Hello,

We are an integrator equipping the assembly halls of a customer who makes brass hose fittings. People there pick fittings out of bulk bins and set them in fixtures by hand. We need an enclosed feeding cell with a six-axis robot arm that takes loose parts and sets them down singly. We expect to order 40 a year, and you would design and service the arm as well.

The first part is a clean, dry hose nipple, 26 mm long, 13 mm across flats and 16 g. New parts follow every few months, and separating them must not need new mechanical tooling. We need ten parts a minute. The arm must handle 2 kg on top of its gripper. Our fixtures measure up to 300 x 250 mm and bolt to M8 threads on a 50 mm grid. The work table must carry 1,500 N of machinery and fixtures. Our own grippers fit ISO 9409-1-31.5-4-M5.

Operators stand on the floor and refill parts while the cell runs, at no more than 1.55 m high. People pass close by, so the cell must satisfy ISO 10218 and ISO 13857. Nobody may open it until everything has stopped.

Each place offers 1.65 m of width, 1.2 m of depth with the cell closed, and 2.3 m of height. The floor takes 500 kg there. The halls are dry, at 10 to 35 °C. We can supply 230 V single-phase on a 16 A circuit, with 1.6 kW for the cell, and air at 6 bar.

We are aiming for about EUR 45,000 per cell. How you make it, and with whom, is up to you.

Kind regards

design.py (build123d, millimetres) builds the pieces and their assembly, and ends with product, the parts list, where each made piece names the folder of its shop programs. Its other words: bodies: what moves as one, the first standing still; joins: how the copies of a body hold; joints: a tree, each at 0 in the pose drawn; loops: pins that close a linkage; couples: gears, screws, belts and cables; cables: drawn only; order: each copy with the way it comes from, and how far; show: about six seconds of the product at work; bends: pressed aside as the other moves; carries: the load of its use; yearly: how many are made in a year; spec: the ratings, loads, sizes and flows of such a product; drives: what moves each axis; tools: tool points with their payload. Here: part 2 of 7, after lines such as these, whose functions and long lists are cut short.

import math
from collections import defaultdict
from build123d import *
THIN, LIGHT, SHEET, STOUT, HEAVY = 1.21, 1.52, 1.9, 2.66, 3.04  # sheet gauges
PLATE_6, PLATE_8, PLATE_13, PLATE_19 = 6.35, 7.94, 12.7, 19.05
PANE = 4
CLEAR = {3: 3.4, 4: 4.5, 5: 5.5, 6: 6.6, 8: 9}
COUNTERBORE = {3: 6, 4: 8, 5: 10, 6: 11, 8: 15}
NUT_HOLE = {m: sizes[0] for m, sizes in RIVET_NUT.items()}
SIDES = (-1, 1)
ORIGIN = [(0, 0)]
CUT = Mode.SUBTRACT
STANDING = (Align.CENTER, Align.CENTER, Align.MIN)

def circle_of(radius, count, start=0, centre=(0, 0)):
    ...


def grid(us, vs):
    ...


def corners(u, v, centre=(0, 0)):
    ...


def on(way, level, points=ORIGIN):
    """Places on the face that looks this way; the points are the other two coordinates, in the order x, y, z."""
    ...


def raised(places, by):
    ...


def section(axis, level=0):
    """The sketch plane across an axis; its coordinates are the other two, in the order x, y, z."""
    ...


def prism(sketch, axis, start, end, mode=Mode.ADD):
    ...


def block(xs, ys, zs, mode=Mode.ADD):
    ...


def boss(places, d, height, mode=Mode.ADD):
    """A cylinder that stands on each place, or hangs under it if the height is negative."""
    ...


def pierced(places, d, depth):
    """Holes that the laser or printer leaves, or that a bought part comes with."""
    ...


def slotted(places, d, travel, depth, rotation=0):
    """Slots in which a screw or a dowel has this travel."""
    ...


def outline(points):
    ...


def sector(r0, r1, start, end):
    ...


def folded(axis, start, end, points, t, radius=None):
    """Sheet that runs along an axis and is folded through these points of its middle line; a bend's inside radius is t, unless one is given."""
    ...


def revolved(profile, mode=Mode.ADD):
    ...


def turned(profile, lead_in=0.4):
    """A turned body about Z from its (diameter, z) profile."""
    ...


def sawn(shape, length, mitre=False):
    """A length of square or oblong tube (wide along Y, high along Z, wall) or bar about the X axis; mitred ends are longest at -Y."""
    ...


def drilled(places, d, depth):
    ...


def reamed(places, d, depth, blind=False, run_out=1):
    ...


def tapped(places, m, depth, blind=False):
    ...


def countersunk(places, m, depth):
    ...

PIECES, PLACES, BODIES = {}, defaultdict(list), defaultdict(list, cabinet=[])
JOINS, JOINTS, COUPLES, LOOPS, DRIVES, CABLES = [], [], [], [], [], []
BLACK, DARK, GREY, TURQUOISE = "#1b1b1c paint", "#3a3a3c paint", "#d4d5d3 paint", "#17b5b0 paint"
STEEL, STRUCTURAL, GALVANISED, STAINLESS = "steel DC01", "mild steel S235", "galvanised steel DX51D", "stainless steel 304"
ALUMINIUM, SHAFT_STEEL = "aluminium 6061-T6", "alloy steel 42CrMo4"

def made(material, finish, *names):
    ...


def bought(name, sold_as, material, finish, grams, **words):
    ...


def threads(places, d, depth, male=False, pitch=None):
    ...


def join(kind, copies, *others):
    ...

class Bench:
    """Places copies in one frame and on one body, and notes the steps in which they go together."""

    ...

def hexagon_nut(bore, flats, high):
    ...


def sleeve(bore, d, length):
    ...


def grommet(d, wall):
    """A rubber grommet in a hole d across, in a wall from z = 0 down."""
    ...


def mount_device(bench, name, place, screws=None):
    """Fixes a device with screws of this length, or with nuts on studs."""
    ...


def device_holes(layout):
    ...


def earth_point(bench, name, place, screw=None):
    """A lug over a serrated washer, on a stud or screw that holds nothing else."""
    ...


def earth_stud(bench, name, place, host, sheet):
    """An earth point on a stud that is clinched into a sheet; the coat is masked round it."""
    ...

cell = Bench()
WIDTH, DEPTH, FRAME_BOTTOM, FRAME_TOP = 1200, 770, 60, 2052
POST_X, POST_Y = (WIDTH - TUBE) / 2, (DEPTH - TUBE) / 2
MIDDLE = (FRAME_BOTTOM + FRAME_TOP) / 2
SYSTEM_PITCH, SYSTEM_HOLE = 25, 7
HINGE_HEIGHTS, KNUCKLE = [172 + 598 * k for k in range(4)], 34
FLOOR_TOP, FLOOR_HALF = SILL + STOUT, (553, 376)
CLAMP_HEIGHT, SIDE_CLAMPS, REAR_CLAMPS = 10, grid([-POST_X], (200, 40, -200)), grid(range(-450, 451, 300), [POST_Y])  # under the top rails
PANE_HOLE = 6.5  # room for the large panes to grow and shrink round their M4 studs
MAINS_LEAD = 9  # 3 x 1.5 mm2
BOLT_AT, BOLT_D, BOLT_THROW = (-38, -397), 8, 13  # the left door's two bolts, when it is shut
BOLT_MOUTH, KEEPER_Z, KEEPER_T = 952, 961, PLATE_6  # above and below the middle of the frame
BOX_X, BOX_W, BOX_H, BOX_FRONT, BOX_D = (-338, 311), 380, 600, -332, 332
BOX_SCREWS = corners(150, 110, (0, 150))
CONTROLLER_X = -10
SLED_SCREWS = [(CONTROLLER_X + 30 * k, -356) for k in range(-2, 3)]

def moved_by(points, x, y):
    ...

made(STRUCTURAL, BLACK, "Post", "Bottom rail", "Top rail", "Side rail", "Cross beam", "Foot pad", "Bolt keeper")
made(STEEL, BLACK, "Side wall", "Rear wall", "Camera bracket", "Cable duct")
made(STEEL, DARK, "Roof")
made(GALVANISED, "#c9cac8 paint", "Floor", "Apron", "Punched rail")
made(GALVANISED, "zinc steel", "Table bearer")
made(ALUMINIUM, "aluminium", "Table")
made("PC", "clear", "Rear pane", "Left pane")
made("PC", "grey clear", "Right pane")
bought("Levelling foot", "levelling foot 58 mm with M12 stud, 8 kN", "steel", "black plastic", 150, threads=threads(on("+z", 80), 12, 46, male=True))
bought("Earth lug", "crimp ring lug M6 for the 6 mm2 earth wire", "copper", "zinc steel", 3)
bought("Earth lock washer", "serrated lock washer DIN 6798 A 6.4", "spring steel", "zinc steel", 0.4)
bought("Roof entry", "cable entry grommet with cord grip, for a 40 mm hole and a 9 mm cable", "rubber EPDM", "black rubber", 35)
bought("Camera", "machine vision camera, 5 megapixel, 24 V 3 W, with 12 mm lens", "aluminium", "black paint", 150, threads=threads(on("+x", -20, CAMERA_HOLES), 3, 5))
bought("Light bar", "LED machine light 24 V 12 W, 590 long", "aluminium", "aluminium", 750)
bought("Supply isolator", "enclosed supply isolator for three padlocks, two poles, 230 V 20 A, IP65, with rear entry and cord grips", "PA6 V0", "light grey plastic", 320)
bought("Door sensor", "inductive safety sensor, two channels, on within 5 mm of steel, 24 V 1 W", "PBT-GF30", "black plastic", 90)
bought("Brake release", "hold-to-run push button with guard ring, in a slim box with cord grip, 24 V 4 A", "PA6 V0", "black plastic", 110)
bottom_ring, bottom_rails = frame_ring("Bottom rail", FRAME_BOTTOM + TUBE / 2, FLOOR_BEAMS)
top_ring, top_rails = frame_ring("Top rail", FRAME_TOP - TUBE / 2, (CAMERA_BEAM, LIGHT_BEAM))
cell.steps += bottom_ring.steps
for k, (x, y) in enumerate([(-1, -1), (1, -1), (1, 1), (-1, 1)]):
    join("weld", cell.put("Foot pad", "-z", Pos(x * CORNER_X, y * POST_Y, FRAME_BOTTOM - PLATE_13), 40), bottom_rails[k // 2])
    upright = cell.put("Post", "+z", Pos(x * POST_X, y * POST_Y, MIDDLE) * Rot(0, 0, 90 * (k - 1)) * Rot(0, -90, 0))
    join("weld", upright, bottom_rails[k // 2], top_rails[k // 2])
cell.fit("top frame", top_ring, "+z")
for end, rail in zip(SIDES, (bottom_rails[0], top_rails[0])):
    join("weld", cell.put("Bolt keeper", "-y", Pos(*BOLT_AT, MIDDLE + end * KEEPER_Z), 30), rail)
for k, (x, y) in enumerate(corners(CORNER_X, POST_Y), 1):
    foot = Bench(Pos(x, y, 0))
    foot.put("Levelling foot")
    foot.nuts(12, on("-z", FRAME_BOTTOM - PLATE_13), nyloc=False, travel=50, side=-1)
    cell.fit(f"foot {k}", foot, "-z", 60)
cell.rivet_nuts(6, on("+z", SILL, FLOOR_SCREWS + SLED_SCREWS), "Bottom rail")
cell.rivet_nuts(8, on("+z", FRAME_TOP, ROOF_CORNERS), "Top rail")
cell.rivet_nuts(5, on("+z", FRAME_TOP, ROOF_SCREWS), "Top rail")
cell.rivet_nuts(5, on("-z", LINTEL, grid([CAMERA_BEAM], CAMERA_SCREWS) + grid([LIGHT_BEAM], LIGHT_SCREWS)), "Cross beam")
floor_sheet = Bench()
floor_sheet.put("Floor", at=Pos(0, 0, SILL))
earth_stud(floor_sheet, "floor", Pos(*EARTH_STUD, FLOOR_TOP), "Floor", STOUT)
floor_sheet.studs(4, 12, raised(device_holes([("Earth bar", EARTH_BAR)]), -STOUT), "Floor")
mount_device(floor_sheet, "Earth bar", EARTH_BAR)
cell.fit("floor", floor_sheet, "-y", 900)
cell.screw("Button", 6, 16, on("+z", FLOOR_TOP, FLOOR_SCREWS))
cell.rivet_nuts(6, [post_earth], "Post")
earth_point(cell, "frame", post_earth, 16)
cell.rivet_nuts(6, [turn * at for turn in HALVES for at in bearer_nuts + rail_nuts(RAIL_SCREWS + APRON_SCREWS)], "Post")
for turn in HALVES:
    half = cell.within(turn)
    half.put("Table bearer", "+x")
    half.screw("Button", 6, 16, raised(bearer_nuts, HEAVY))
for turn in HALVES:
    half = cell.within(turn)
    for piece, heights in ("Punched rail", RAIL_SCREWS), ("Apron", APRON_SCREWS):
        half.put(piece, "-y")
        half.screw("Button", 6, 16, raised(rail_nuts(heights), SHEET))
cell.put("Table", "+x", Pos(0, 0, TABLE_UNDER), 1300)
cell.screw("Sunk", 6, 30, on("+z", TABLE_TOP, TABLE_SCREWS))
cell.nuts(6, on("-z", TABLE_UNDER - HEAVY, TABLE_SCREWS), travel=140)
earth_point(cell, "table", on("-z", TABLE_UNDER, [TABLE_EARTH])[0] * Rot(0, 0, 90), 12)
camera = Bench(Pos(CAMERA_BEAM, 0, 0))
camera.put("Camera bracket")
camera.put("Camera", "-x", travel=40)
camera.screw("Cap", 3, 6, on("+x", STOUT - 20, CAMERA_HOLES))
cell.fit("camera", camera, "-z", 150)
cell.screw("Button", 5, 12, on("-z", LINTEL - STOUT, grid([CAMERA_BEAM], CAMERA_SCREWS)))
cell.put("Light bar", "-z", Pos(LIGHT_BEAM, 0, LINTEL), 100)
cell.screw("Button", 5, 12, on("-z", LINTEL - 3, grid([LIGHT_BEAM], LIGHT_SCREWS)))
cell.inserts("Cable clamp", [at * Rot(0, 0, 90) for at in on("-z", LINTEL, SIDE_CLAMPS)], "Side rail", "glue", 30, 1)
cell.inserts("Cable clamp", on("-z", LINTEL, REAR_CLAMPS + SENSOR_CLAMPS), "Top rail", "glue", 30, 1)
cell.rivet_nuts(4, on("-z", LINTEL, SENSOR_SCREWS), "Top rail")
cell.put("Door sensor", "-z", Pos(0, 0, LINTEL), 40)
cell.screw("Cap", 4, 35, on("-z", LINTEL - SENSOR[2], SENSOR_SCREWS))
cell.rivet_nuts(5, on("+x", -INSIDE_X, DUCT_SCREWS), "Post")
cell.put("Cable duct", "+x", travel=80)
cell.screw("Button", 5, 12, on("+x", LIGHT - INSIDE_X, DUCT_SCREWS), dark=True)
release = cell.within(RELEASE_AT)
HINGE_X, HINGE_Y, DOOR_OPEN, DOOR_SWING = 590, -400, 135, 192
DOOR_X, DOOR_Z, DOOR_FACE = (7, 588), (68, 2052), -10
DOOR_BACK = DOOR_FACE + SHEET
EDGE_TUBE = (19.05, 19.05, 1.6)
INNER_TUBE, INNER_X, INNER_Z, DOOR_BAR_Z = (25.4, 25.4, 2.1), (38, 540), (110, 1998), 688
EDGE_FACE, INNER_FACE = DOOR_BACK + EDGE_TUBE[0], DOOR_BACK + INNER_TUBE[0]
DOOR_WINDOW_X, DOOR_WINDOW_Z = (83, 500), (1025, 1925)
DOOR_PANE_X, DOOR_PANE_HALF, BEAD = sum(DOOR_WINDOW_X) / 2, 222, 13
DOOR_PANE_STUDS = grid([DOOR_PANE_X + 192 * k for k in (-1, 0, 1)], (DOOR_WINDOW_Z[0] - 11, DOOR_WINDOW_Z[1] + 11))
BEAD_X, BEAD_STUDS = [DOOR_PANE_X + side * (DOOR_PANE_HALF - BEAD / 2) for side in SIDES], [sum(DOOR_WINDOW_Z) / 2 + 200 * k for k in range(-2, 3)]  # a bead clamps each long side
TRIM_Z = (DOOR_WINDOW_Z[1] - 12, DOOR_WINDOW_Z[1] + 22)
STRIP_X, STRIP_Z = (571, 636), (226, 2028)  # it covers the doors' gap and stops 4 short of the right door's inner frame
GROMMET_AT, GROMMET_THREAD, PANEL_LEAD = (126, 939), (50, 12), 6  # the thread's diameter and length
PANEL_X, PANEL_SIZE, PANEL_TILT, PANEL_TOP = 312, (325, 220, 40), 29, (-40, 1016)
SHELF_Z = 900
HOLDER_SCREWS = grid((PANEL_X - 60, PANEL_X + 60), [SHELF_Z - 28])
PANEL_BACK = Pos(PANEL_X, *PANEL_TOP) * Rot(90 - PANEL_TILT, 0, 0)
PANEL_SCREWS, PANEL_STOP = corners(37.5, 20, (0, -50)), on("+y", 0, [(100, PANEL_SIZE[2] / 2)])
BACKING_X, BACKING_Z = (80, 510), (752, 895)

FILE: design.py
BACKING_STUDS = grid(range(92, 501, 68), [880]) + grid(range(141, 490, 86), [842]) + grid((136, 432, 489), [800]) + grid((185, 278, 468), [768])
DOOR_SOCKET, DOOR_SOCKET_SCREWS = (341, 778), (-48, 48)
DOOR_LEAD_Y, DOOR_LEAD_Z, DOOR_LEAD_CLAMP = DOOR_BACK + PLATE_8 + CLAMP_HEIGHT, DOOR_SOCKET[1] + 6, 230
HANDLE_SCREWS = grid([554], (960, 1100))
SPARE_STUD = grid([554], [705])  # a second earthing point on the right door
# Both halves of the guard lock are bolted through the doors' inner frames, and the tongue pulls in line with its foot.
# At the lock's 2000 N the bracket gives 1.3 mm with 260 MPa, the actuator's plate 0.1 mm with 170.
# They are set once the doors hang: the switch's bracket across, the actuator's plate up and down
LOCK_PLATE, LOCK_TRAVEL = PLATE_6, 6
SWITCH_X, SWITCH_Y, SWITCH_Z = (673, 703), (36, 72), (280, 420)
LOCK_X = sum(SWITCH_X) / 2
BRACKET_WEB, BRACKET_BEND, BRACKET_Z, BRACKET_FOOT_Z = 502, 11, (240, 314), (211, 345)
UPRIGHT_X = INNER_X[1] - INNER_TUBE[0] / 2
SWITCH_SCREWS, SWITCH_SINK, SWITCH_FOOT_STUDS = grid([LOCK_X], (290, 408)), 7, grid([UPRIGHT_X], (225, 325))
ACTUATOR_Z, ACTUATOR_X, ACTUATOR_FEET, ACTUATOR_PLATE = 308, 2 * HINGE_X - LOCK_X, grid([0], (-20, 20)), (80, 76)
ACTUATOR_STUDS = grid([UPRIGHT_X], [ACTUATOR_Z + k * SYSTEM_PITCH for k in (-1, 0, 1)])
UNLOCK_AT, UNLOCK_HOLE = (ACTUATOR_X, 375), 13  # without power, a triangular key draws the bolt back through this plugged hole in the right door
INNER_ROW = [k * SYSTEM_PITCH for k in range(-36, 37)]
INNER_SHIFT = 4  # of an upright's row, which so passes through the studs of both halves of the lock
GUARD_BOLT_AT, GUARD_BOLT, GUARD_THROW = (LOCK_X, 52), 8, 15  # it drops through the actuator's tongue
TONGUE, TONGUE_PLAY, TONGUE_FUNNEL = (20, 5), 2.5, 3  # wide and thick; its play each way, in the slot and round the bolt
TONGUE_SLOT = TONGUE[1] + 2 * TONGUE_PLAY
INNER_MIDDLE, INNER_CORNER = sum(INNER_Z) / 2, 918
INNER_STUDS = grid((INNER_X[0] + INNER_TUBE[0] / 2, UPRIGHT_X), (INNER_MIDDLE - INNER_CORNER, DOOR_BAR_Z, INNER_MIDDLE + INNER_CORNER))
DOOR_EARTH, BOLT_KNOB = (88, 178), 24
DOOR_MAGNETS = grid((-100, -50, 50, 100), [DOOR_Z[0] + EDGE_TUBE[0] / 2])  # they stop the doors and hold them until they are locked
LOWER_PANE_STUDS, TRIM_STUDS = [[p for p in DOOR_PANE_STUDS if (p[1] > TRIM_Z[0]) == upper] for upper in (False, True)]


def handed(hand, points):
    return [(hand * x, z) for x, z in points]


def lock_studs(hand):
    return SWITCH_FOOT_STUDS if hand > 0 else ACTUATOR_STUDS


def door_skin(hand):
    with BuildPart() as skin:
        block([hand * x for x in DOOR_X], (DOOR_FACE, DOOR_BACK), DOOR_Z)
        block([hand * x for x in DOOR_WINDOW_X], (-20, 0), DOOR_WINDOW_Z, CUT)
        drilled(on("+y", DOOR_BACK, handed(hand, LOWER_PANE_STUDS + grid(BEAD_X, BEAD_STUDS) + INNER_STUDS)), 4, SHEET)
        drilled(on("+y", DOOR_BACK, handed(hand, [DOOR_EARTH, *lock_studs(hand)])), 6, SHEET)
        pierced(on("+y", DOOR_BACK, handed(hand, TRIM_STUDS)), CLEAR[4], SHEET)
        if hand > 0:
            pierced(on("+y", DOOR_BACK, [GROMMET_AT]), GROMMET_THREAD[0] + 0.4, SHEET)
            pierced(on("+y", DOOR_BACK, HOLDER_SCREWS), CLEAR[5], SHEET)
        else:
            drilled(on("+y", DOOR_BACK, handed(hand, BACKING_STUDS)), 4, SHEET)
            drilled(on("+y", DOOR_BACK, handed(hand, SPARE_STUD)), 6, SHEET)
            pierced(on("+y", DOOR_BACK, handed(hand, HANDLE_SCREWS)), CLEAR[6], SHEET)
            pierced(on("+y", DOOR_BACK, handed(hand, [UNLOCK_AT])), UNLOCK_HOLE, SHEET)
    return skin.part


def make_left_door_skin():
    return door_skin(1)


def make_right_door_skin():
    return door_skin(-1)


def make_door_stile():
    with BuildPart() as stile:
        sawn(EDGE_TUBE, DOOR_Z[1] - DOOR_Z[0], mitre=True)
    return stile.part


def make_door_rail():
    with BuildPart() as rail:
        sawn(EDGE_TUBE, DOOR_X[1] - DOOR_X[0], mitre=True)
    return rail.part


def make_inner_upright():
    studs = [end * u for u in (INNER_CORNER, INNER_MIDDLE - DOOR_BAR_Z) for end in SIDES]
    through = [hand * (INNER_MIDDLE - z) for hand in SIDES for _, z in lock_studs(hand)]
    row = [u + INNER_SHIFT for u in INNER_ROW if all(abs(u + INNER_SHIFT - stud) > 12 for stud in studs + through)]
    with BuildPart() as upright:
        sawn(INNER_TUBE, INNER_Z[1] - INNER_Z[0], mitre=True)
        drilled(on("+z", INNER_TUBE[1] / 2, grid(row, [0])), SYSTEM_HOLE, INNER_TUBE[2])
        drilled(on("+z", INNER_TUBE[1] / 2, grid(through, [0])), SYSTEM_HOLE, INNER_TUBE[1])
        drilled(on("+z", INNER_TUBE[1] / 2, grid(studs, [0])), CLEAR[4], INNER_TUBE[1])
    return upright.part


def make_inner_rail():
    with BuildPart() as rail:
        sawn(INNER_TUBE, INNER_X[1] - INNER_X[0], mitre=True)
        drilled(on("+z", INNER_TUBE[1] / 2, [(u, 0) for u in INNER_ROW if abs(u) < 220]), SYSTEM_HOLE, INNER_TUBE[2])
    return rail.part


def make_door_bar():
    with BuildPart() as bar:
        sawn((38.1, 19.05, 1.6), INNER_X[1] - INNER_X[0] - 2 * INNER_TUBE[0])
    return bar.part


def make_door_pane():
    with BuildPart() as glass:
        with BuildSketch():
            with Locations((0, sum(DOOR_WINDOW_Z) / 2)):
                RectangleRounded(2 * DOOR_PANE_HALF, DOOR_WINDOW_Z[1] - DOOR_WINDOW_Z[0] + 44, 5)
            with Locations(*grid((-DOOR_PANE_HALF, DOOR_PANE_HALF), BEAD_STUDS)):  # open notches let it grow under the beads
                SlotCenterToCenter(BEAD, 8, mode=CUT)
        extrude(amount=PANE)
        drilled(on("+z", PANE, moved_by(DOOR_PANE_STUDS, -DOOR_PANE_X, 0)), PANE_HOLE, PANE)
    return glass.part


def make_glazing_bead():
    with BuildPart() as bead:
        with BuildSketch():
            with Locations((0, sum(DOOR_WINDOW_Z) / 2)):
                RectangleRounded(BEAD, DOOR_WINDOW_Z[1] - DOOR_WINDOW_Z[0], 2)
        extrude(amount=HEAVY)
        pierced(on("+z", HEAVY, grid([0], BEAD_STUDS)), CLEAR[4], HEAVY)
    return bead.part


def make_window_trim():
    with BuildPart() as trim:
        with BuildSketch():
            with Locations((0, sum(TRIM_Z) / 2)):
                RectangleRounded(DOOR_WINDOW_X[1] - DOOR_WINDOW_X[0] + 20, TRIM_Z[1] - TRIM_Z[0], 3)
        extrude(amount=HEAVY)
        drilled(on("+z", HEAVY, moved_by(TRIM_STUDS, -DOOR_PANE_X, 0)), 4, HEAVY)
    return trim.part


def make_lap_strip():
    with BuildPart() as strip:
        block(STRIP_X, (EDGE_FACE, EDGE_FACE + STOUT), STRIP_Z)
    return strip.part


HINGE_LEAF = DEPTH / -2 - HINGE_Y  # from the pin to the post
HINGE_SCREWS = grid([HINGE_X - POST_X], (-KNUCKLE, KNUCKLE))


def make_hinge_leaf():
    with BuildPart() as leaf:
        for z in -KNUCKLE, KNUCKLE:
            boss(on("+z", z - 11), 13, 22)
            block((-4, 3), (0, HINGE_LEAF), (z - 11, z + 11))
            block((0, 20), (HINGE_LEAF - 3.5, HINGE_LEAF), (z - 11, z + 11))
        boss(on("+z", -KNUCKLE), 7, 2 * KNUCKLE)
        block((-4, 3), (7, HINGE_LEAF), (-KNUCKLE, KNUCKLE))
        countersunk(on("-y", HINGE_LEAF - 3.5, HINGE_SCREWS), 5, 3.5)
    return leaf.part


def make_hinge_barrel():
    reach = KNUCKLE - 11.05
    with BuildPart() as barrel:
        boss(on("+z", -reach), 13, 2 * reach)
        block((0, DOOR_X[0]), (-4, 4), (-reach, reach))
        pierced(on("+z", reach), 7.1, 2 * reach)
    return barrel.part


def make_door_grommet():  # its two halves close round the panel's lead; drawn as one
    d, length = GROMMET_THREAD
    with BuildPart() as gland:
        revolved([(PANEL_LEAD, 14), (d - 8, 14), (d - 8, 24), (62, 24), (66, 21), (66, 0), (d, 0), (d, -length), (d - 8, -length), (d - 8, 0), (PANEL_LEAD, 0)])
    return gland.part


def make_door_grommet_nut():
    with BuildPart() as nut:
        hexagon_nut(GROMMET_THREAD[0], 60, 8)
    return nut.part


PLUG_HOLE = UNLOCK_HOLE  # hole in the panel
PLUG_HEAD = 16.5  # head diameter
PLUG_TALL = 1.5  # head height above the panel
PLUG_CROWN = 0.3  # how much of that is domed
PLUG_DEEP = 9.5  # depth behind the panel's front
PLUG_PANEL_MIN = 0.8  # thinnest panel
PLUG_PANEL_MAX = 3.2  # thickest panel
PLUG_WALL = 1.09  # finger thickness
PLUG_FINGERS = 4  # fingers


def make_release_plug():
    ball = (PLUG_HEAD ** 2 / 4 + PLUG_CROWN ** 2) / (2 * PLUG_CROWN)
    shank, barb = PLUG_HOLE / 2 - 0.05, PLUG_HOLE / 2 + 0.2 + PLUG_HOLE * 0.01
    with BuildPart() as plug:
        with Locations((0, 0, PLUG_TALL / 2)):
            Cylinder(PLUG_HEAD / 2, PLUG_TALL)
        with Locations((0, 0, PLUG_TALL - ball)):
            Sphere(ball, mode=Mode.INTERSECT)  # the head's crown
        with Locations((0, 0, -PLUG_DEEP / 2)):
            Cylinder(shank - 0.5, PLUG_DEEP)
        with Locations((0, 0, -PLUG_PANEL_MIN / 4)):
            Cylinder(shank, PLUG_PANEL_MIN / 2)
        with Locations((0, 0, -(PLUG_PANEL_MIN / 2 + PLUG_PANEL_MAX + 0.6) / 2)):
            Cone(barb, shank, PLUG_PANEL_MAX + 0.6 - PLUG_PANEL_MIN / 2)  # long ramp: wedges behind thin and thick panels
        with Locations((0, 0, -(PLUG_PANEL_MAX + 0.6 + PLUG_DEEP) / 2)):
            Cone(shank - 0.5, barb, PLUG_DEEP - PLUG_PANEL_MAX - 0.6)
        with Locations((0, 0, -PLUG_DEEP / 2)):
            Cylinder(shank - PLUG_WALL, PLUG_DEEP, mode=Mode.SUBTRACT)
        with Locations((0, 0, -PLUG_DEEP / 2 - 0.4)):
            with PolarLocations(PLUG_HOLE / 2, PLUG_FINGERS):
                Box(PLUG_HOLE * 0.5, 0.8 + PLUG_HOLE * 0.06, PLUG_DEEP - 0.8, mode=Mode.SUBTRACT)  # slots between the fingers
    return plug.part


def make_panel_holder():
    lean = math.radians(PANEL_TILT)
    top = (PANEL_TOP[0] + STOUT / 2 / math.cos(lean), PANEL_TOP[1])
    along = lambda z: (top[0] - (top[1] - z) * math.tan(lean), z)
    with BuildPart() as holder:
        folded("x", PANEL_X - 80, PANEL_X + 80, [(DOOR_FACE - STOUT / 2, SHELF_Z - 42), (DOOR_FACE - STOUT / 2, SHELF_Z), along(SHELF_Z), along(top[1] - 14)], STOUT)
        pierced([PANEL_BACK * at for at in on("+z", 0, PANEL_SCREWS)], CLEAR[4], STOUT + 0.3)
        pierced(on("+y", DOOR_FACE, HOLDER_SCREWS), NUT_HOLE[5], STOUT)
    return holder.part


def make_touch_panel():
    wide, high, deep = PANEL_SIZE
    with BuildPart() as panel:
        with Locations((0, -high / 2, 0)):
            Box(wide, high, deep, align=STANDING)
        chamfer(panel.edges().filter_by(Axis.Z), 8)
        block((-143, 143), (-high + 24, -34), (deep - 1, deep), CUT)
        pierced(on("-z", 0, PANEL_SCREWS), 4, 9)
        pierced(PANEL_STOP, 16, 6)
        boss(on("-y", -high, [(-100, deep / 2)]), 19, 5)  # the mode key's lock
    return panel.part


def make_panel_stop_button():
    with BuildPart() as button:
        revolved([(0, -6), (16, -6), (16, 6), (32, 8), (32, 16), (24, 20), (0, 21)])
    return button.part


def make_backing_plate():
    with BuildPart() as plate:
        block([-x for x in BACKING_X], (DOOR_BACK, DOOR_BACK + PLATE_8), BACKING_Z)
        fillet(plate.edges().filter_by(Axis.Y), 3)
        drilled(on("+y", DOOR_BACK + PLATE_8, handed(-1, BACKING_STUDS)), CLEAR[4], PLATE_8)
        tapped(on("+y", DOOR_BACK + PLATE_8, [(u - DOOR_SOCKET[0], DOOR_SOCKET[1] + 12) for u in DOOR_SOCKET_SCREWS]), 4, PLATE_8)
    return plate.part


def make_cable_clamp():
    with BuildPart() as clamp:
        block((-6, 6), (-9, 9), (0, 1.5))
        block((-6, 6), (-4.5, 4.5), (0, CLAMP_HEIGHT + 4.5))
        pierced(on("+x", 6, [(0, CLAMP_HEIGHT)]), 6, 12)
    return clamp.part


def make_door_socket():
    with BuildPart() as housing:
        block((-54, 54), (-19, -4), (0, 3))
        with BuildSketch():
            RectangleRounded(80, 36, 5)
        extrude(amount=26)
        block((-30, 30), (14, 25), (4, 22))
        block((-33, 33), (-12, 12), (20, 26), CUT)
        pierced(on("+z", 3, grid(DOOR_SOCKET_SCREWS, [-12])), CLEAR[4], 3)
    return housing.part


def make_bow_handle():
    (_, low), (_, high) = HANDLE_SCREWS
    with BuildPart() as handle:
        with BuildSketch(section("x", -9)):
            with Locations((-17, (low + high) / 2)):
                Rectangle(34, high - low + 20)
            with Locations((-11, (low + high) / 2)):
                Rectangle(22, high - low - 20, mode=CUT)
        extrude(amount=18)
        fillet(handle.edges().filter_by(Axis.X).group_by(Axis.Y)[0], 10)
        pierced(on("+y", 0, grid([0], (low, high))), 6, 12)
    return handle.part


def make_switch_bracket():
    t, back = LOCK_PLATE, SWITCH_Y[1]
    foot, face = INNER_FACE + t / 2, back + t / 2
    with BuildPart() as bracket:
        folded("z", *BRACKET_Z, [(INNER_X[1] + 2, foot), (BRACKET_WEB, foot), (BRACKET_WEB, face), (SWITCH_X[1], face)], t, BRACKET_BEND)
        block((BRACKET_WEB + BRACKET_BEND + 3.5, INNER_X[1] + 2), (INNER_FACE, INNER_FACE + t), BRACKET_FOOT_Z)
        block(SWITCH_X, (back, back + t), (BRACKET_Z[0], SWITCH_Z[1]))
        slotted(on("+y", INNER_FACE + t, SWITCH_FOOT_STUDS), CLEAR[6], LOCK_TRAVEL, t)
        tapped(on("+y", back + t, SWITCH_SCREWS), 5, t)
    return bracket.part


def make_bracket_rib():  # it is welded into the bracket's lower edge, and its heel stands on the lap strip
    web, foot, face, heel = BRACKET_WEB + LOCK_PLATE / 2, INNER_FACE + LOCK_PLATE, SWITCH_Y[1], EDGE_FACE + STOUT
    with BuildPart() as rib:
        with BuildSketch(section("z", BRACKET_Z[0])):
            Polygon((web, foot + BRACKET_BEND), (web + BRACKET_BEND, foot), (STRIP_X[0] - 20, foot), (STRIP_X[0], heel), (DOOR_X[1], heel), (SWITCH_X[1], face - 8), (SWITCH_X[1], face),
                    (web + BRACKET_BEND, face), (web, face - BRACKET_BEND), align=None)
        extrude(amount=LOCK_PLATE)
    return rib.part


def make_safety_switch():
    (front, back), half = SWITCH_Y, TONGUE[0] / 2 + TONGUE_PLAY
    wall = [(front, TONGUE_SLOT / 2 + TONGUE_FUNNEL), (front + 2 * TONGUE_FUNNEL, TONGUE_SLOT / 2), (back - 4, TONGUE_SLOT / 2)]
    unlock = on("-y", front, [(LOCK_X, UNLOCK_AT[1])])
    with BuildPart() as switch:
        block(SWITCH_X, SWITCH_Y, SWITCH_Z)
        fillet(switch.edges().filter_by(Axis.X), 3)
        boss(on("-z", SWITCH_Z[0], [(LOCK_X, front + 12)]), 16, 30)
        pierced(on("+x", SWITCH_X[1], [(sum(SWITCH_Y) / 2, SWITCH_Z[0] + 14)]), 12, 2)
        pierced(on("-y", front, SWITCH_SCREWS), CLEAR[5], back - front)
        pierced(on("-y", front, SWITCH_SCREWS) + unlock, COUNTERBORE[5], SWITCH_SINK)
        with BuildSketch(Plane(unlock[0])):
            RegularPolygon(3.2, 3)
        extrude(amount=-SWITCH_SINK)
        prism(outline([(y, ACTUATOR_Z + side * z) for side in SIDES for y, z in wall[::side]]), "x", LOCK_X - half, LOCK_X + half, CUT)
        tip = on("+z", ACTUATOR_Z + TONGUE_SLOT / 2 - GUARD_THROW, [GUARD_BOLT_AT])
        boss(tip, GUARD_BOLT + 0.1, 34 + GUARD_THROW, CUT)
        boss(raised(tip, 24), 12.1, 10 + GUARD_THROW, CUT)
    return switch.part


def make_guard_bolt():
    with BuildPart() as bolt:
        revolved([(0, 0), (GUARD_BOLT - 3, 0), (GUARD_BOLT, 1.5), (GUARD_BOLT, 24), (12, 24), (12, 34), (0, 34)])
    return bolt.part


def make_door_bolt_case():
    knob = on("+y", 6, [(0, -BOLT_KNOB + BOLT_THROW / 2)])
    with BuildPart() as case:
        block((-9, 9), (HINGE_Y + DOOR_BACK - BOLT_AT[1], 6), (-70, 0))
        fillet(case.edges().filter_by(Axis.Z).group_by(Axis.Y)[-1], 4)
        pierced(on("+z", 0), BOLT_D + 0.2, 70)
        with BuildSketch(Plane(knob[0])):
            SlotCenterToCenter(BOLT_THROW, 5.05, rotation=90)
        extrude(amount=-6, mode=CUT)
    return case.part


def make_door_bolt():
    with BuildPart() as bolt:
        revolved([(0, -66), (BOLT_D, -66), (BOLT_D, 0), (BOLT_D - 3, 2), (0, 2)])
        boss(on("+y", 0, [(0, -BOLT_KNOB)]), 5, 12)
        boss(on("+y", 11, [(0, -BOLT_KNOB)]), 10, 8)
    return bolt.part


def make_actuator_plate():
    (wide, high), face = ACTUATOR_PLATE, INNER_FACE + LOCK_PLATE
    with BuildPart() as plate:
        block((-INNER_X[1], wide - INNER_X[1]), (INNER_FACE, face), (ACTUATOR_Z - high / 2, ACTUATOR_Z + high / 2))
        fillet(plate.edges().filter_by(Axis.Y), 6)
        slotted(on("+y", face, handed(-1, ACTUATOR_STUDS)), CLEAR[6], LOCK_TRAVEL, LOCK_PLATE, 90)
        tapped(on("+y", face, moved_by(ACTUATOR_FEET, -ACTUATOR_X, ACTUATOR_Z) + moved_by(ACTUATOR_FEET + ORIGIN, -ACTUATOR_X - 18, ACTUATOR_Z)), 5, LOCK_PLATE)
    return plate.part


def make_switch_actuator():
    (wide, thick), eye = TONGUE, GUARD_BOLT_AT[1] - INNER_FACE - LOCK_PLATE
    with BuildPart() as actuator:
        with BuildSketch():
            SlotOverall(56, 24, rotation=90)
        extrude(amount=6)
        boss(on("+z", 0), 28, 9)
        with BuildSketch(mode=Mode.PRIVATE) as tongue:
            with Locations((0, eye + 2)):
                Rectangle(wide, eye, align=(Align.CENTER, Align.MAX))
                Circle(wide / 2)
            with Locations((0, eye)):
                Circle(GUARD_BOLT / 2 + TONGUE_PLAY, mode=CUT)
        prism(tongue.sketch, "y", -thick / 2, thick / 2)
        pierced(on("+z", 6, ACTUATOR_FEET), CLEAR[5], 6)
    return actuator.part


def make_door_magnet():
    with BuildPart() as magnet:
        turned([(0, 0), (16, 0), (16, 4), (0, 4)], 0.2)
    return magnet.part


made(STEEL, BLACK, "Left door skin", "Right door skin", "Lap strip", "Panel holder", "Glazing bead")
made(STRUCTURAL, BLACK, "Door stile", "Door rail", "Inner upright", "Inner rail", "Door bar")
made(ALUMINIUM, BLACK, "Backing plate")
made("PC", "clear", "Door pane")
made("aluminium 5052-H32", TURQUOISE, "Window trim")
made("structural steel S355", "zinc steel", "Switch bracket", "Bracket rib", "Actuator plate")
HINGE = "enclosure hinge 13 x 90, one leaf to screw on, barrel to weld on"
bought("Hinge leaf", HINGE, "steel", "zinc steel", 90)
bought("Hinge barrel", HINGE, STRUCTURAL, BLACK, 40)
DOOR_GLAND = "split cable gland M50 x 1.5 with lock nut and a closed insert that grips one 6 mm cable"
bought("Door grommet", DOOR_GLAND, "PA6", "black plastic", 70, threads=threads(on("+z", 0), *GROMMET_THREAD, True, 1.5))
bought("Door grommet nut", DOOR_GLAND, "PA6", "black plastic", 10, threads=threads(on("+z", 8), GROMMET_THREAD[0], 8, pitch=1.5))
bought("Release plug", "hole plug 13 mm, flat head 16.5, panel 0.8 to 3.2", "pa66", "black plastic", 0.71)
PANEL = "13 inch robot touch panel with emergency stop, enabling switch and mode key, 24 V 15 W"
bought("Touch panel", PANEL, "PC-ABS", "dark grey plastic", 2200, threads=threads(on("-z", 0, PANEL_SCREWS), 4, 9) + threads(PANEL_STOP, 16, 6, pitch=1))
bought("Panel stop button", PANEL, "PA6", "red plastic", 15, threads=threads(on("+z", 0), 16, 6, True, 1))
bought("Door socket", "heavy-duty connector, 16 poles, in a surface housing", "aluminium", "aluminium", 190)
bought("Bow handle", "bow handle, 140 between M6 brass inserts", "PA6-GF30", "black plastic", 70, threads=threads(on("+y", 0, grid([0], [z for _, z in HANDLE_SCREWS])), 6, 12))
GUARD_LOCK = "coded safety switch with guard locking, two channels, bistable solenoid bolt, holds 2000 N, with release from inside and auxiliary release by triangular key, 24 V 6 W"
bought("Safety switch", GUARD_LOCK, "PBT-GF30", "#ece81a plastic", 380)
bought("Guard bolt", GUARD_LOCK, "stainless steel", "ground steel", 18)
DOOR_BOLT = "weld-on barrel bolt 70 x 18, bolt 8, with a ball detent at each end of its throw"
bought("Door bolt case", DOOR_BOLT, STRUCTURAL, BLACK, 130)
bought("Door bolt", DOOR_BOLT, "steel", "blackened steel", 33)
bought("Cable clamp", "self-adhesive cable clamp for 6 mm", "PA6", "black plastic", 2)
bought("Switch actuator", "coded actuator with a steel tongue, for a guard-locking safety switch", "stainless steel", "black paint", 95)
PIECES["Door magnet"] = {"bought": "MAGNET 16x4", "finish": "black paint"}


def tube_ring(bench, upright, rail, shape, xs, zs, skin):
    """Four mitred tubes, welded to each other and stitched to the skin."""
    y, half = DOOR_BACK + shape[1] / 2, shape[0] / 2
    lying = lambda x, z, inward: Location(Plane((x, y, z), x_dir=inward, z_dir=(0, 1, 0)))
    (left, right), (low, high) = sorted(xs), zs
    stiles = [bench.put(upright, "+y", lying(x, (low + high) / 2, way), 60) for x, way in ((left + half, (0, 0, 1)), (right - half, (0, 0, -1)))]
    rails = [bench.put(rail, "+y", lying((left + right) / 2, z, way), 60) for z, way in ((low + half, (-1, 0, 0)), (high - half, (1, 0, 0)))]
    join("weld", rails, *stiles)
    join("weld", stiles + rails, skin)
    return stiles


def hang_door(hand, name):
    shut = Pos(-hand * HINGE_X, HINGE_Y, 0)
    door = Bench(shut * Rot(0, 0, -hand * DOOR_OPEN), name)
    sheet = name.capitalize() + " skin"
    skin = door.put(sheet)
    door.studs(4, 16, on("+y", DOOR_FACE, handed(hand, LOWER_PANE_STUDS + grid(BEAD_X, BEAD_STUDS) + BACKING_STUDS * (hand < 0))), sheet)
    door.studs(4, 35, on("+y", DOOR_FACE, handed(hand, INNER_STUDS)), sheet)
    door.studs(6, 45, on("+y", DOOR_FACE, handed(hand, lock_studs(hand))), sheet)
    if hand < 0:
        door.studs(6, 12, on("+y", DOOR_FACE, handed(hand, SPARE_STUD)), sheet, dark=False)
    stiles = tube_ring(door, "Door stile", "Door rail", EDGE_TUBE, [hand * x for x in DOOR_X], DOOR_Z, skin)[::hand]
    uprights = tube_ring(door, "Inner upright", "Inner rail", INNER_TUBE, [hand * x for x in INNER_X], INNER_Z, skin)
    join("weld", door.put("Door bar", "+y", on("+y", DOOR_BACK + 19.05 / 2, [(hand * sum(INNER_X) / 2, DOOR_BAR_Z)])[0], 60), *uprights)
    door.nuts(4, on("+y", INNER_FACE, handed(hand, INNER_STUDS)))
    earth_stud(door, name, on("+y", DOOR_BACK, handed(hand, [DOOR_EARTH]))[0], sheet, SHEET)
    if hand > 0:
        join("weld", door.put("Lap strip", "+y", travel=60), stiles[1])
        weld_door_bolts(door, skin)
    fixed = door.at(shut, "cabinet")
    for z in HINGE_HEIGHTS:
        upright = Pos(0, 0, z) * Rot(0, 90 - 90 * hand, 0)
        barrel = door.lay("Hinge barrel", upright)
        door.step([barrel, fixed.lay("Hinge leaf", upright)], (-hand, 0, 0), 40)
        join("weld", barrel, stiles[0])
    flat = Pos(hand * DOOR_PANE_X, 0, 0) * Rot(90, 0, 0)
    trim = Bench(door.frame, name)
    trim.put("Window trim", at=Pos(0, DOOR_FACE, 0) * flat)
    trim.studs(4, 16, on("+y", DOOR_FACE - HEAVY, handed(hand, TRIM_STUDS)), "Window trim")
    door.fit(name + " trim", trim, "-y", 60)
    door.put("Door pane", "+y", Pos(0, DOOR_BACK + PANE, 0) * flat, 60)
    door.step([door.lay("Glazing bead", Pos(hand * x, DOOR_BACK + PANE + HEAVY, 0) * Rot(90, 0, 0)) for x in BEAD_X], "+y", 60)
    washers = door.washers("Pane washer", on("+y", DOOR_BACK + PANE, handed(hand, DOOR_PANE_STUDS)), dark=True)
    door.nuts(4, washers + on("+y", DOOR_BACK + PANE + HEAVY, handed(hand, grid(BEAD_X, BEAD_STUDS))), dark=True)
    if hand > 0:
        fit_left_door(door)
    else:
        fit_right_door(door, skin)
    post, seats = cell.at(shut), on("-y", HINGE_LEAF, [(hand * x, z + at) for x, z in HINGE_SCREWS for at in HINGE_HEIGHTS])
    post.rivet_nuts(5, seats, "Post")
    join("glue", cell.each("Door magnet", on("-y", -DEPTH / 2, [p for p in DOOR_MAGNETS if p[0] * hand < 0]), 20), "Bottom rail-1")
    cell.fit(name, door, "-y")
    post.screw("Sunk", 5, 14, raised(seats, 3.5))
    door.joint(name, "cabinet", name, (0, 0, hand), (0, 0, HINGE_HEIGHTS[1]), range=[DOOR_OPEN - DOOR_SWING, DOOR_OPEN], holds_by="hand")


def weld_door_bolts(door, skin):
    for end, name in zip(SIDES, ("lower door bolt", "upper door bolt")):
        case = door.within(Pos(BOLT_AT[0] + HINGE_X, BOLT_AT[1] - HINGE_Y, MIDDLE + end * BOLT_MOUTH) * Rot(0, 90 - 90 * end, 0))
        pair = case.step([case.lay("Door bolt case"), case.lay("Door bolt", body=name)], "+y", 60)
        join("weld", pair[0], skin)
        case.joint(name, door.body, name, "+z", (0, 0, -BOLT_KNOB), "slide", range=[0, BOLT_THROW], after={door.body: DOOR_OPEN}, holds_by=pair)

def fit_left_door(door):
    door.each("Door grommet", on("+y", DOOR_BACK, [GROMMET_AT]))
    door.each("Door grommet nut", on("-y", DOOR_FACE, [GROMMET_AT]))
    pendant = Bench(door.frame, door.body)
    pendant.put("Panel holder")
    pendant.rivet_nuts(5, on("+y", DOOR_FACE, HOLDER_SCREWS), "Panel holder")
    back = pendant.within(PANEL_BACK)
    back.step([back.lay("Touch panel"), back.lay("Panel stop button", PANEL_STOP[0])], "+z", 60)
    back.screw("Button", 4, 10, on("-z", -STOUT, PANEL_SCREWS))
    door.fit("touch panel", pendant, "-y")
    door.screw("Button", 5, 12, on("+y", DOOR_BACK, HOLDER_SCREWS), dark=True)
    bracket = Bench(door.frame, door.body)
    join("weld", bracket.put("Switch bracket"), bracket.put("Bracket rib", "-z", travel=40))
    door.fit("switch bracket", bracket, "+y", 90)
    door.nuts(6, door.washers("Slot washer", on("+y", INNER_FACE + LOCK_PLATE, SWITCH_FOOT_STUDS)))
    bolt = door.within(Pos(*GUARD_BOLT_AT, ACTUATOR_Z + TONGUE_SLOT / 2), "guard bolt")
    lock = door.step([door.lay("Safety switch"), bolt.lay("Guard bolt")], "+x", 60)
    bolt.joint(bolt.body, door.body, bolt.body, "-z", (0, 0, 15), "slide", range=[0, GUARD_THROW])
    DRIVES.append({"joint": bolt.body, "by": lock, "rated": 8, "peak": 10, "speed": 100})
    door.screw("Cap", 5, 35, on("-y", SWITCH_Y[0] + SWITCH_SINK, SWITCH_SCREWS))


def fit_right_door(door, skin):
    door.nuts(6, on("+y", DOOR_BACK, handed(-1, SPARE_STUD)))
    door.put("Backing plate", "+y", travel=60)
    door.nuts(4, on("+y", DOOR_BACK + PLATE_8, handed(-1, BACKING_STUDS)))
    seat = door.within(on("+y", DOOR_BACK + PLATE_8, handed(-1, [DOOR_SOCKET]))[0])
    seat.put("Door socket", "+z", travel=40)
    seat.screw("Button", 4, 8, on("+z", 3, grid(DOOR_SOCKET_SCREWS, [-12])))
    join("glue", door.put("Cable clamp", "+y", on("+y", DOOR_BACK + PLATE_8, [(-DOOR_LEAD_CLAMP, DOOR_LEAD_Z)])[0], 30), "Backing plate-1")
    door.put("Bow handle", "-y", Pos(-HANDLE_SCREWS[0][0], DOOR_FACE, 0), 60)
    door.screw("Button", 6, 12, on("+y", DOOR_BACK, handed(-1, HANDLE_SCREWS)), dark=True)
    door.put("Actuator plate", "+y", travel=40)
    door.nuts(6, door.washers("Slot washer", on("+y", INNER_FACE + LOCK_PLATE, handed(-1, ACTUATOR_STUDS))))
    seat = door.within(on("+y", INNER_FACE + LOCK_PLATE, [(-ACTUATOR_X, ACTUATOR_Z)])[0])
    seat.put("Switch actuator", "+z", travel=40)
    seat.screw("Button", 5, 12, on("+z", 6, ACTUATOR_FEET))
    join("snap", door.each("Release plug", on("-y", DOOR_FACE, handed(-1, [UNLOCK_AT])), 20), skin)


# ---------------------------------------------------------------- electrical boxes
# A box stands about the middle of its lower front edge; Y runs back from the front of its body.
BOX_RIM, BOX_DOOR = 22, (-18, -4)  # the frame's width; the door's face and back
BOX_PIVOT = (-180, -11)
BOX_DOOR_Z = (HEAVY + 0.8, BOX_H - HEAVY - 0.8)
LOCKS, LOCK_HOLE = grid([140], (106, 506)), 22
GASKET, GASKET_GAP = (8, 5), 3.5  # wide and thick; the locks press it into this gap
BOX_ENTRY, ENTRY_SEATS = 50, [(0, 0), *circle_of(15, 8)]
BOX_DOOR_EARTH = on("+y", BOX_DOOR[0] + LIGHT, [(-110, 120)])[0]
STANDOFF = (7.1, 12)  # self-clinching, M4
PLATE_BACK = BOX_D - STANDOFF[1]
PLATE_SCREWS, BOX_CABLES = grid((-145, 145), (50, 490)), grid((-60, 60), [548])
on_plate = lambda x, z: on("-y", PLATE_BACK - STOUT, [(x, z)])[0]
PLATE_EARTHS = {"Power plate": on_plate(120, 335), "Vision plate": on_plate(-135, 130)}
BOX_LAYOUTS = (
    [("Breaker", on_plate(-118, 420)), ("Fuse block", on_plate(-56, 420)), ("Contactor", on_plate(10, 420)), ("Contactor", on_plate(60, 420)), ("Safety relay", on_plate(112, 420)),
     ("Control supply", on_plate(-80, 230)), ("Terminal strip", on_plate(55, 230)), ("Signal strip", on_plate(30, 100))],
    [("Vision computer", on_plate(-45, 380)), ("Network switch", on_plate(90, 380)), ("Hopper controller", on_plate(-70, 150)), ("Earth bar", on_plate(70, 150))],
)


def make_box_shell():
    x, y = (BOX_W - LIGHT) / 2, BOX_D - LIGHT / 2
    with BuildPart() as shell:
        folded("z", HEAVY, BOX_H - HEAVY, [(-x, LIGHT), (-x, y), (x, y), (x, LIGHT)], LIGHT)
        pierced(on("+y", BOX_D, BOX_CABLES), BOX_ENTRY, LIGHT)
        drilled(on("+y", BOX_D, PLATE_SCREWS), STANDOFF[0], LIGHT)
    return shell.part


def box_end(screws):
    with BuildPart() as end:
        with BuildSketch():
            with Locations((0, BOX_D / 2)):
                RectangleRounded(BOX_W, BOX_D, 2)
            with Locations((BOX_PIVOT[0], BOX_PIVOT[1] + 6)):
                SlotCenterToCenter(12, 14, rotation=90)
        extrude(amount=HEAVY)
        reamed(on("+z", HEAVY, [BOX_PIVOT]), 4, HEAVY)
        if screws:
            pierced(on("+z", HEAVY, screws), NUT_HOLE[6], HEAVY)
    return end.part


def make_box_bottom():
    return box_end(BOX_SCREWS)


def make_box_top():
    return box_end(None)


def make_box_frame():
    with BuildPart() as frame:
        with BuildSketch():
            with Locations((0, BOX_H / 2)):
                Rectangle(BOX_W, BOX_H - 2 * HEAVY)
                RectangleRounded(BOX_W - 2 * BOX_RIM, BOX_H - 2 * BOX_RIM, 6, mode=CUT)
        extrude(amount=LIGHT)
    return frame.part


def make_box_door():
    x, y, (low, high) = BOX_W / 2 - 2 - LIGHT / 2, BOX_DOOR[0] + LIGHT / 2, BOX_DOOR_Z
    with BuildPart() as door:
        folded("z", low + 3 * LIGHT, high - 3 * LIGHT, [(-x, BOX_DOOR[1]), (-x, y), (x, y), (x, BOX_DOOR[1])], LIGHT)
        folded("x", 2.5 * LIGHT - x, x - 2.5 * LIGHT, [(BOX_DOOR[1], low + LIGHT / 2), (y, low + LIGHT / 2), (y, high - LIGHT / 2), (BOX_DOOR[1], high - LIGHT / 2)], LIGHT)
        pierced(on("-y", BOX_DOOR[0], LOCKS), LOCK_HOLE + 0.3, LIGHT)
        drilled(on("-z", low, [BOX_PIVOT]) + on("+z", high, [BOX_PIVOT]), 4.2, LIGHT)
        drilled([BOX_DOOR_EARTH], 6, LIGHT)
    return door.part


def make_box_door_liner():  # it closes the door's rim and carries the gasket
    with BuildPart() as liner:
        with BuildSketch():
            Rectangle(BOX_W - 4 - 2 * LIGHT, BOX_DOOR_Z[1] - BOX_DOOR_Z[0] - 2 * LIGHT)
            RectangleRounded(BOX_W - 2 * BOX_RIM - 8, BOX_H - 2 * BOX_RIM - 8, 6, mode=CUT)
        extrude(amount=LIGHT)
    return liner.part


def make_box_gasket():
    wide, high = BOX_W - 2 * BOX_RIM + 4, BOX_H - 2 * BOX_RIM + 4
    with BuildPart() as gasket:
        with BuildSketch():
            RectangleRounded(wide + 2 * GASKET[0], high + 2 * GASKET[0], 8 + GASKET[0])
            RectangleRounded(wide, high, 8, mode=CUT)
        extrude(amount=GASKET[1])
    return gasket.part


def mounting_plate(layout, earth):
    with BuildPart() as plate:
        block((-160, 160), (PLATE_BACK - STOUT, PLATE_BACK), (32, 510))
        fillet(plate.edges().filter_by(Axis.Y), 4)
        pierced(on("-y", PLATE_BACK - STOUT, PLATE_SCREWS), CLEAR[4], STOUT)
        pierced(device_holes(layout), NUT_HOLE[4], STOUT)
        drilled([earth], 6, STOUT)
    return plate.part


def make_power_plate():
    return mounting_plate(BOX_LAYOUTS[0], PLATE_EARTHS["Power plate"])


def make_vision_plate():
    return mounting_plate(BOX_LAYOUTS[1], PLATE_EARTHS["Vision plate"])


def make_plate_standoff():
    return sleeve(4, *STANDOFF)


def make_box_grommet():  # each seat is a membrane that closes round its cable; all are drawn pierced
    with BuildPart() as entry:
        d = BOX_ENTRY
        revolved([(0, 6), (d + 4, 6), (d + 6, 4), (d + 6, 0), (d, 0), (d, -LIGHT), (d + 1.4, -LIGHT), (d - 1, -LIGHT - 3), (0, -LIGHT - 3)])
        pierced(on("+z", 6, ENTRY_SEATS), MAINS_LEAD, 11)
    return entry.part


def make_thrust_washer():
    return sleeve(4.3, 9, 0.8)


LOCK_GRIP = LIGHT - BOX_DOOR[0]  # from the door's face to the back of the frame


def make_lock_housing():
    with BuildPart() as housing:
        with BuildSketch():
            RectangleRounded(38, 56, 6)
        extrude(amount=5)
        chamfer(housing.edges().group_by(Axis.Z)[-1], 1.5)
        boss(on("+z", 0), LOCK_HOLE, 0.1 - LOCK_GRIP)
        pierced(on("+z", 5), 10.1, 5 + LOCK_GRIP)
        pierced(on("+z", 5), 17, 4)
    return housing.part


def make_lock_nut():
    with BuildPart() as nut:
        with BuildSketch():
            RegularPolygon(13.5, 6, major_radius=False)
            Circle(LOCK_HOLE / 2, mode=CUT)
        extrude(amount=-5)
    return nut.part


def make_lock_insert():
    with BuildPart() as insert:
        revolved([(0, 4.5), (16, 4.5), (16, 1.05), (10, 1.05), (10, -LOCK_GRIP), (0, -LOCK_GRIP)])
        block((-6, 6), (-1.5, 1.5), (2.5, 5), CUT)
        block((-3.5, 3.5), (-3.5, 3.5), (-LOCK_GRIP - 3.9, -LOCK_GRIP))
        pierced(on("-z", -LOCK_GRIP - 3.9), 5, 10)
    return insert.part


def make_lock_tongue():
    with BuildPart() as tongue:
        with BuildSketch(section("z", -LOCK_GRIP)):
            with Locations((12, 0)):
                SlotCenterToCenter(24, 19)
            Rectangle(7.05, 7.05, mode=CUT)
        extrude(amount=-4)
        for side in SIDES:  # the ramps that draw the door onto its gasket
            prism(outline([(side, -LOCK_GRIP), (side * 10, -LOCK_GRIP), (side * 10, -LOCK_GRIP - 3.5)]), "x", 14, 36, CUT)
    return tongue.part


made(STEEL, GREY, "Box shell", "Box bottom", "Box top", "Box frame", "Box door", "Box door liner")
made("foam", "black rubber", "Box gasket")  # closed-cell EPDM
made(GALVANISED, "zinc steel", "Power plate", "Vision plate")
PIECES["Plate standoff"] = {"bought": "STANDOFF M4x12"}
bought("Box grommet", "membrane cable entry with strain relief, IP65, 9 seats of 4 to 9 mm, for a 50 mm hole", "rubber EPDM", "black rubber", 24)
PIECES["Thrust washer"] = {"bought": "NYLON M4"}
LOCK = "quarter-turn enclosure lock M22 with detent, grip 20"
bought("Lock housing", LOCK, "zinc", "#a9aaa8 paint", 70, threads=threads(on("+z", 0), LOCK_HOLE, 18, True, 1.5))
bought("Lock nut", LOCK, "steel", "zinc steel", 10, threads=threads(on("+z", 0), LOCK_HOLE, 5, pitch=1.5))
bought("Lock insert", LOCK, "zinc", "chrome", 15, threads=threads(on("-z", -LOCK_GRIP - 3.9), 5, 10))
bought("Lock tongue", LOCK, "steel", "zinc steel", 22)


def install_box(name, x, plate, layout, swing):
    box = Bench(Pos(x, BOX_FRONT, FLOOR_TOP))
    shell = box.put("Box shell")
    box.inserts("Plate standoff", on("-y", BOX_D, PLATE_SCREWS), "Box shell", "press", 20, -1)
    bottom = box.put("Box bottom", "-z", travel=30)
    box.rivet_nuts(6, on("-z", 0, BOX_SCREWS), "Box bottom")
    frame = box.put("Box frame", "-y", Pos(0, LIGHT, 0) * Rot(90, 0, 0), 30)
    top = box.put("Box top", "+z", Pos(0, 0, BOX_H - HEAVY), 30)
    join("weld", [bottom, top, frame], shell)
    join("weld", [bottom, top], frame)
    join("snap", box.each("Box grommet", on("+y", BOX_D, BOX_CABLES), 20), shell)
    wired = Bench(box.frame)
    wired.put(plate)
    wired.rivet_nuts(4, device_holes(layout), plate)
    earth_stud(wired, plate, PLATE_EARTHS[plate], plate, STOUT)
    for device, place in layout:
        mount_device(wired, device, place, 12)
    box.fit(name + " plate", wired, "-y", 360)
    box.screw("Cap", 4, 10, on("-y", PLATE_BACK - STOUT, PLATE_SCREWS))
    box.each("Thrust washer", on("+z", HEAVY, [BOX_PIVOT]), 12)
    door = Bench(box.frame, name + " door")
    leaf, seat = door.put("Box door"), on("+y", -GASKET_GAP, [(0, BOX_H / 2)])
    liner = door.put("Box door liner", "+y", raised(seat, -LIGHT)[0], 20)
    join("weld", liner, leaf)
    join("glue", door.put("Box gasket", "+y", seat[0], 20), liner)
    earth_stud(door, door.body, BOX_DOOR_EARTH, "Box door", LIGHT)
    locks = {}
    for k, place in enumerate(on("-y", BOX_DOOR[0], LOCKS)):
        lock, key = door.within(place), door.within(place, f"{name} lock {k + 1}")
        pair = lock.step([lock.lay("Lock housing"), key.lay("Lock insert")], "+z", 40)
        lock.put("Lock nut", "-z", Pos(0, 0, -LIGHT), 30)
        key.put("Lock tongue", "-z", travel=20)
        key.screw("Button", 5, 8, on("-z", -LOCK_GRIP - 4))
        key.joint(key.body, door.body, key.body, "+z", range=[0, 90], holds_by=pair)
        locks[key.body] = 90
    door.joint(door.body, "cabinet", door.body, "-z", (*BOX_PIVOT, BOX_H / 2), range=[0, swing], after=locks, holds_by="hand")
    box.fit(door.body, door, "-y", path=[[-9, 0, 0], [0, -80, 0]])
    join("press", box.dowel(4, 10, on("-z", 10, [BOX_PIVOT])), bottom)
    join("press", box.dowel(4, 10, on("+z", BOX_H - 10, [BOX_PIVOT])), top)
    outside = cell.at(box.frame)
    outside.fit(name, box, "-y", 400)
    outside.screw("Hexagon", 6, 16, on("-z", -STOUT, BOX_SCREWS))


# ---------------------------------------------------------------- controller
# It stands about the middle of its lower front edge, on a sled that is screwed to the floor.
CONTROLLER_FRONT, CONTROLLER_HALF, CONTROLLER_D, CONTROLLER_H = -285, 83, 372, 270
SLED_NUTS = grid((-60, 60), (30, CONTROLLER_D - 30))
TIE_RODS = grid((16, CONTROLLER_D - 16), (16, CONTROLLER_H - 16))
TIE_ROD = 2 * (CONTROLLER_HALF - SHEET)
HANDLE_Y = (150, 290)
LAMP_AT, STOP_AT, MAIN_SWITCH_AT, OUTLET_AT, FAN_AT = (-60, 232), (-24, 232), (35, 208), (-46, 46), (14, 86)
PORTS_AT, OUTLET_CUT = grid([-50], (186, 139)), (27.5, 31.2)  # panel cut-out of a fused IEC 60320 outlet
FAN_SCREWS = corners(25, 25, FAN_AT)
SHIELD_SCREW = (20, 26)  # for the shield of a service lead
CONTROLLER_CABLES, MAINS_GLAND = grid([-52], (70, 200)), (-52, 135)
on_side = lambda y, z: on("-x", CONTROLLER_HALF - SHEET, [(y, z)])[0]
CONTROLLER_EARTH, HOOD_EARTH = on_side(38, 40), on("+x", SHEET - CONTROLLER_HALF, [(240, 50)])[0] * Rot(0, 0, -90)
CONTROLLER_LAYOUT = [
    ("Drive supply", on_side(160, 72)), ("Robot computer", on_side(306, 70)), ("Drive contactor", on_side(140, 198)), ("Drive contactor", on_side(200, 198)), ("Brake chopper", on_side(280, 198)),
]


def make_controller_tray():
    t = SHEET
    with BuildPart() as tray:
        folded("x", t - CONTROLLER_HALF + 1, CONTROLLER_HALF - t, [(t / 2, CONTROLLER_H - t - 0.3), (t / 2, t / 2), (CONTROLLER_D - t / 2, t / 2), (CONTROLLER_D - t / 2, CONTROLLER_H - t - 0.3)], t)
        pierced(on("-y", 0, [LAMP_AT]), 16, t)
        pierced(on("-y", 0, [STOP_AT, MAIN_SWITCH_AT]), 22.3, t)
        pierced(on("-y", 0, [*FAN_SCREWS, SHIELD_SCREW]), CLEAR[4], t)
        pierced(on("+y", CONTROLLER_D, CONTROLLER_CABLES), 40, t)
        pierced(on("+y", CONTROLLER_D, [MAINS_GLAND]), 16.2, t)
        with BuildSketch(section("y", -1)):
            with Locations(OUTLET_AT):
                Rectangle(*OUTLET_CUT)
            with Locations(*PORTS_AT):
                Rectangle(15, 17)
            with Locations(FAN_AT):
                for start in range(0, 360, 60):
                    add(sector(8, 15, start + 9, start + 51))
                    add(sector(19, 27, start + 5, start + 55))
        extrude(amount=-4, mode=CUT)
        with BuildSketch(section("y", CONTROLLER_D + 1)):
            with Locations(*grid([30], range(60, 221, 16))):
                SlotOverall(50, 6)
        extrude(amount=4, mode=CUT)
        pierced(on("+z", t, SLED_NUTS), NUT_HOLE[4], t)
    return tray.part


def make_controller_side():
    with BuildPart() as side:
        block((CONTROLLER_HALF - SHEET, CONTROLLER_HALF), (0, CONTROLLER_D), (0, CONTROLLER_H - SHEET - 0.3))
        pierced(on("+x", CONTROLLER_HALF, TIE_RODS), CLEAR[4], SHEET)
        drilled(device_holes(CONTROLLER_LAYOUT), 4, SHEET)
        drilled([CONTROLLER_EARTH], 6, SHEET)
    return side.part


def make_controller_hood():
    x, z = SHEET / 2 - CONTROLLER_HALF, CONTROLLER_H - SHEET / 2
    with BuildPart() as hood:
        folded("y", 0, CONTROLLER_D, [(x, 0), (x, z), (CONTROLLER_HALF, z)], SHEET)
        pierced(on("-x", -CONTROLLER_HALF, TIE_RODS), CLEAR[4], SHEET)
        pierced(on("+z", CONTROLLER_H, grid([0], HANDLE_Y)), CLEAR[6], SHEET)
        drilled([HOOD_EARTH], 6, SHEET)
    return hood.part


def make_tie_rod():
    with BuildPart() as rod:
        sawn((9.525, 9.525, 0), TIE_ROD)
        tapped(on("+x", TIE_ROD / 2) + on("-x", -TIE_ROD / 2), 4, 9, blind=True)
    return rod.part


def make_controller_sled():
    with BuildPart() as sled:
        block((-76, 76), (SLED_SCREWS[0][1] - 10 - CONTROLLER_FRONT, CONTROLLER_D), (-PLATE_8, 0))
        fillet(sled.edges().filter_by(Axis.Z), 4)
        drilled(on("+z", 0, [(x - CONTROLLER_X, y - CONTROLLER_FRONT) for x, y in SLED_SCREWS]), CLEAR[6], PLATE_8)
        countersunk(on("-z", -PLATE_8, SLED_NUTS), 4, PLATE_8)
    return sled.part


def switch_bush(bezel, high, deep):
    """The body of a 22 mm panel switch: it goes in from the front, and a nut holds it."""
    revolved([(0, high), (bezel - 2, high), (bezel, high - 1), (bezel, 0), (22, 0), (22, -10), (20, -10), (20, -deep), (0, -deep)])


def make_switch_nut():
    with BuildPart() as nut:
        hexagon_nut(22, 27, 5)
    return nut.part


def make_power_lamp():
    with BuildPart() as lamp:
        revolved([(0, 6), (17, 6), (19, 5), (19, 0), (15.9, 0), (15.9, -SHEET), (16.9, -SHEET), (14, -SHEET - 4), (14, -26), (0, -26)])
    return lamp.part


def make_stop_button():
    with BuildPart() as button:
        switch_bush(40, 5, 44)
        revolved([(0, 5), (14, 5), (14, 12), (24, 13), (24, 19), (0, 21)])
    return button.part


def make_main_switch():
    with BuildPart() as switch:
        switch_bush(30, 3, 46)
        with BuildSketch():
            RectangleRounded(60, 60, 5)
        extrude(amount=6)
        boss(on("+z", 6), 44, 10)
        block((-5, 5), (-30, 22), (16, 32))
    return switch.part


def snap_in_socket(wide, high, deep):
    with BuildPart() as socket_body:
        block((-wide / 2 - 2, wide / 2 + 2), (-high / 2 - 2, high / 2 + 2), (0, 2.5))
        block((-wide / 2, wide / 2), (-high / 2, high / 2), (-deep, 0))
        prism(outline([(-wide / 2 - 0.6, -SHEET), (wide / 2 + 0.6, -SHEET), (wide / 2, -6), (-wide / 2, -6)]), "y", -3, 3)
        block((1.5 - wide / 2, wide / 2 - 1.5), (2 - high / 2, high / 2 - 2), (8 - deep, 3), CUT)
    return socket_body.part


def make_service_outlet():
    return snap_in_socket(OUTLET_CUT[0] - 0.2, OUTLET_CUT[1] - 0.2, 24)


def make_data_port():
    return snap_in_socket(14.8, 16.8, 22)


def make_fan():
    with BuildPart() as fan:
        with BuildSketch():
            RectangleRounded(60, 60, 4)
            Circle(28, mode=CUT)
            Circle(13)
            for angle in range(0, 360, 45):
                add(sector(12, 28.5, angle, angle + 22))
        extrude(amount=-25)
        pierced(on("+z", 0, corners(25, 25)), 4.3, 25)
    return fan.part


def make_controller_grommet():
    return grommet(40, SHEET)


def make_mains_gland():
    with BuildPart() as gland:
        revolved([(10, -8), (16, -8), (16, 0), (15.2, 0), (15.2, 5.5), (21.2, 5.5), (21.2, 19), (15.2, 25), (10, 25)])
        hexagon_nut(10, 19, 3.5)
    return gland.part


def make_gland_nut():
    with BuildPart() as nut:
        hexagon_nut(16, 19, 2.8)
    return nut.part


made(STEEL, DARK, "Controller tray", "Controller side", "Controller hood")
made(ALUMINIUM, "aluminium", "Tie rod")
made(ALUMINIUM, DARK, "Controller sled")
bought("Power lamp", "snap-in pilot lamp 16 mm, green LED, 24 V", "PC", "#9ccf6a plastic", 8)
bought("Stop button", "stop button 22 mm, two break contacts, 24 V", "PA6", "light grey plastic", 45, threads=threads(on("+z", 0), 22, 10, True, 1.5))
bought("Main switch", "rotary isolator 22 mm, two poles, 230 V 20 A", "PA6 V0", "black plastic", 110, threads=threads(on("+z", 0), 22, 10, True, 1.5))
bought("Switch nut", "panel nut M22 x 1.5", "brass", "nickel", 10, threads=threads(on("+z", 5), 22, 5, pitch=1.5))
bought("Service outlet", "snap-in appliance outlet IEC 60320 F with fuse, 230 V 2 A", "PA6 V0", "black plastic", 12)
bought("Data port", "snap-in RJ45 feed-through", "PBT-GF30", "grey plastic", 8)
bought("Fan", "fan 60 x 60 x 25, 24 V 2 W", "PBT-GF30", "black plastic", 60)
bought("Controller grommet", "cable grommet for a 40 mm hole in 2 mm sheet", "rubber EPDM", "black rubber", 6)
PIECES["Mains gland"] = {"bought": "GLAND M16", "finish": "black plastic"}
bought("Gland nut", "hex lock nut M16x1.5, 19 across flats, 2.8 high", "brass", "nickel", 3, threads=threads(on("+z", 2.8), 16, 2.8, pitch=1.5))

controller = Bench(Pos(CONTROLLER_X, CONTROLLER_FRONT, FLOOR_TOP + PLATE_8))
controller.put("Controller side")
controller.studs(4, 12, raised(device_holes(CONTROLLER_LAYOUT), -SHEET), "Controller side")
controller.studs(6, 12, raised([CONTROLLER_EARTH], -SHEET), "Controller side", dark=False)
join("weld", controller.put("Controller tray", "-x"), "Controller side-1")
controller.rivet_nuts(4, on("-z", 0, SLED_NUTS), "Controller tray")
earth_point(controller, "controller", CONTROLLER_EARTH)
controller.put("Fan", "-x", on("-y", SHEET, [FAN_AT])[0], path=[[0, 26, 0], [-140, 0, 0]])
controller.screw("Button", 4, 35, on("-y", 0, FAN_SCREWS), dark=True)
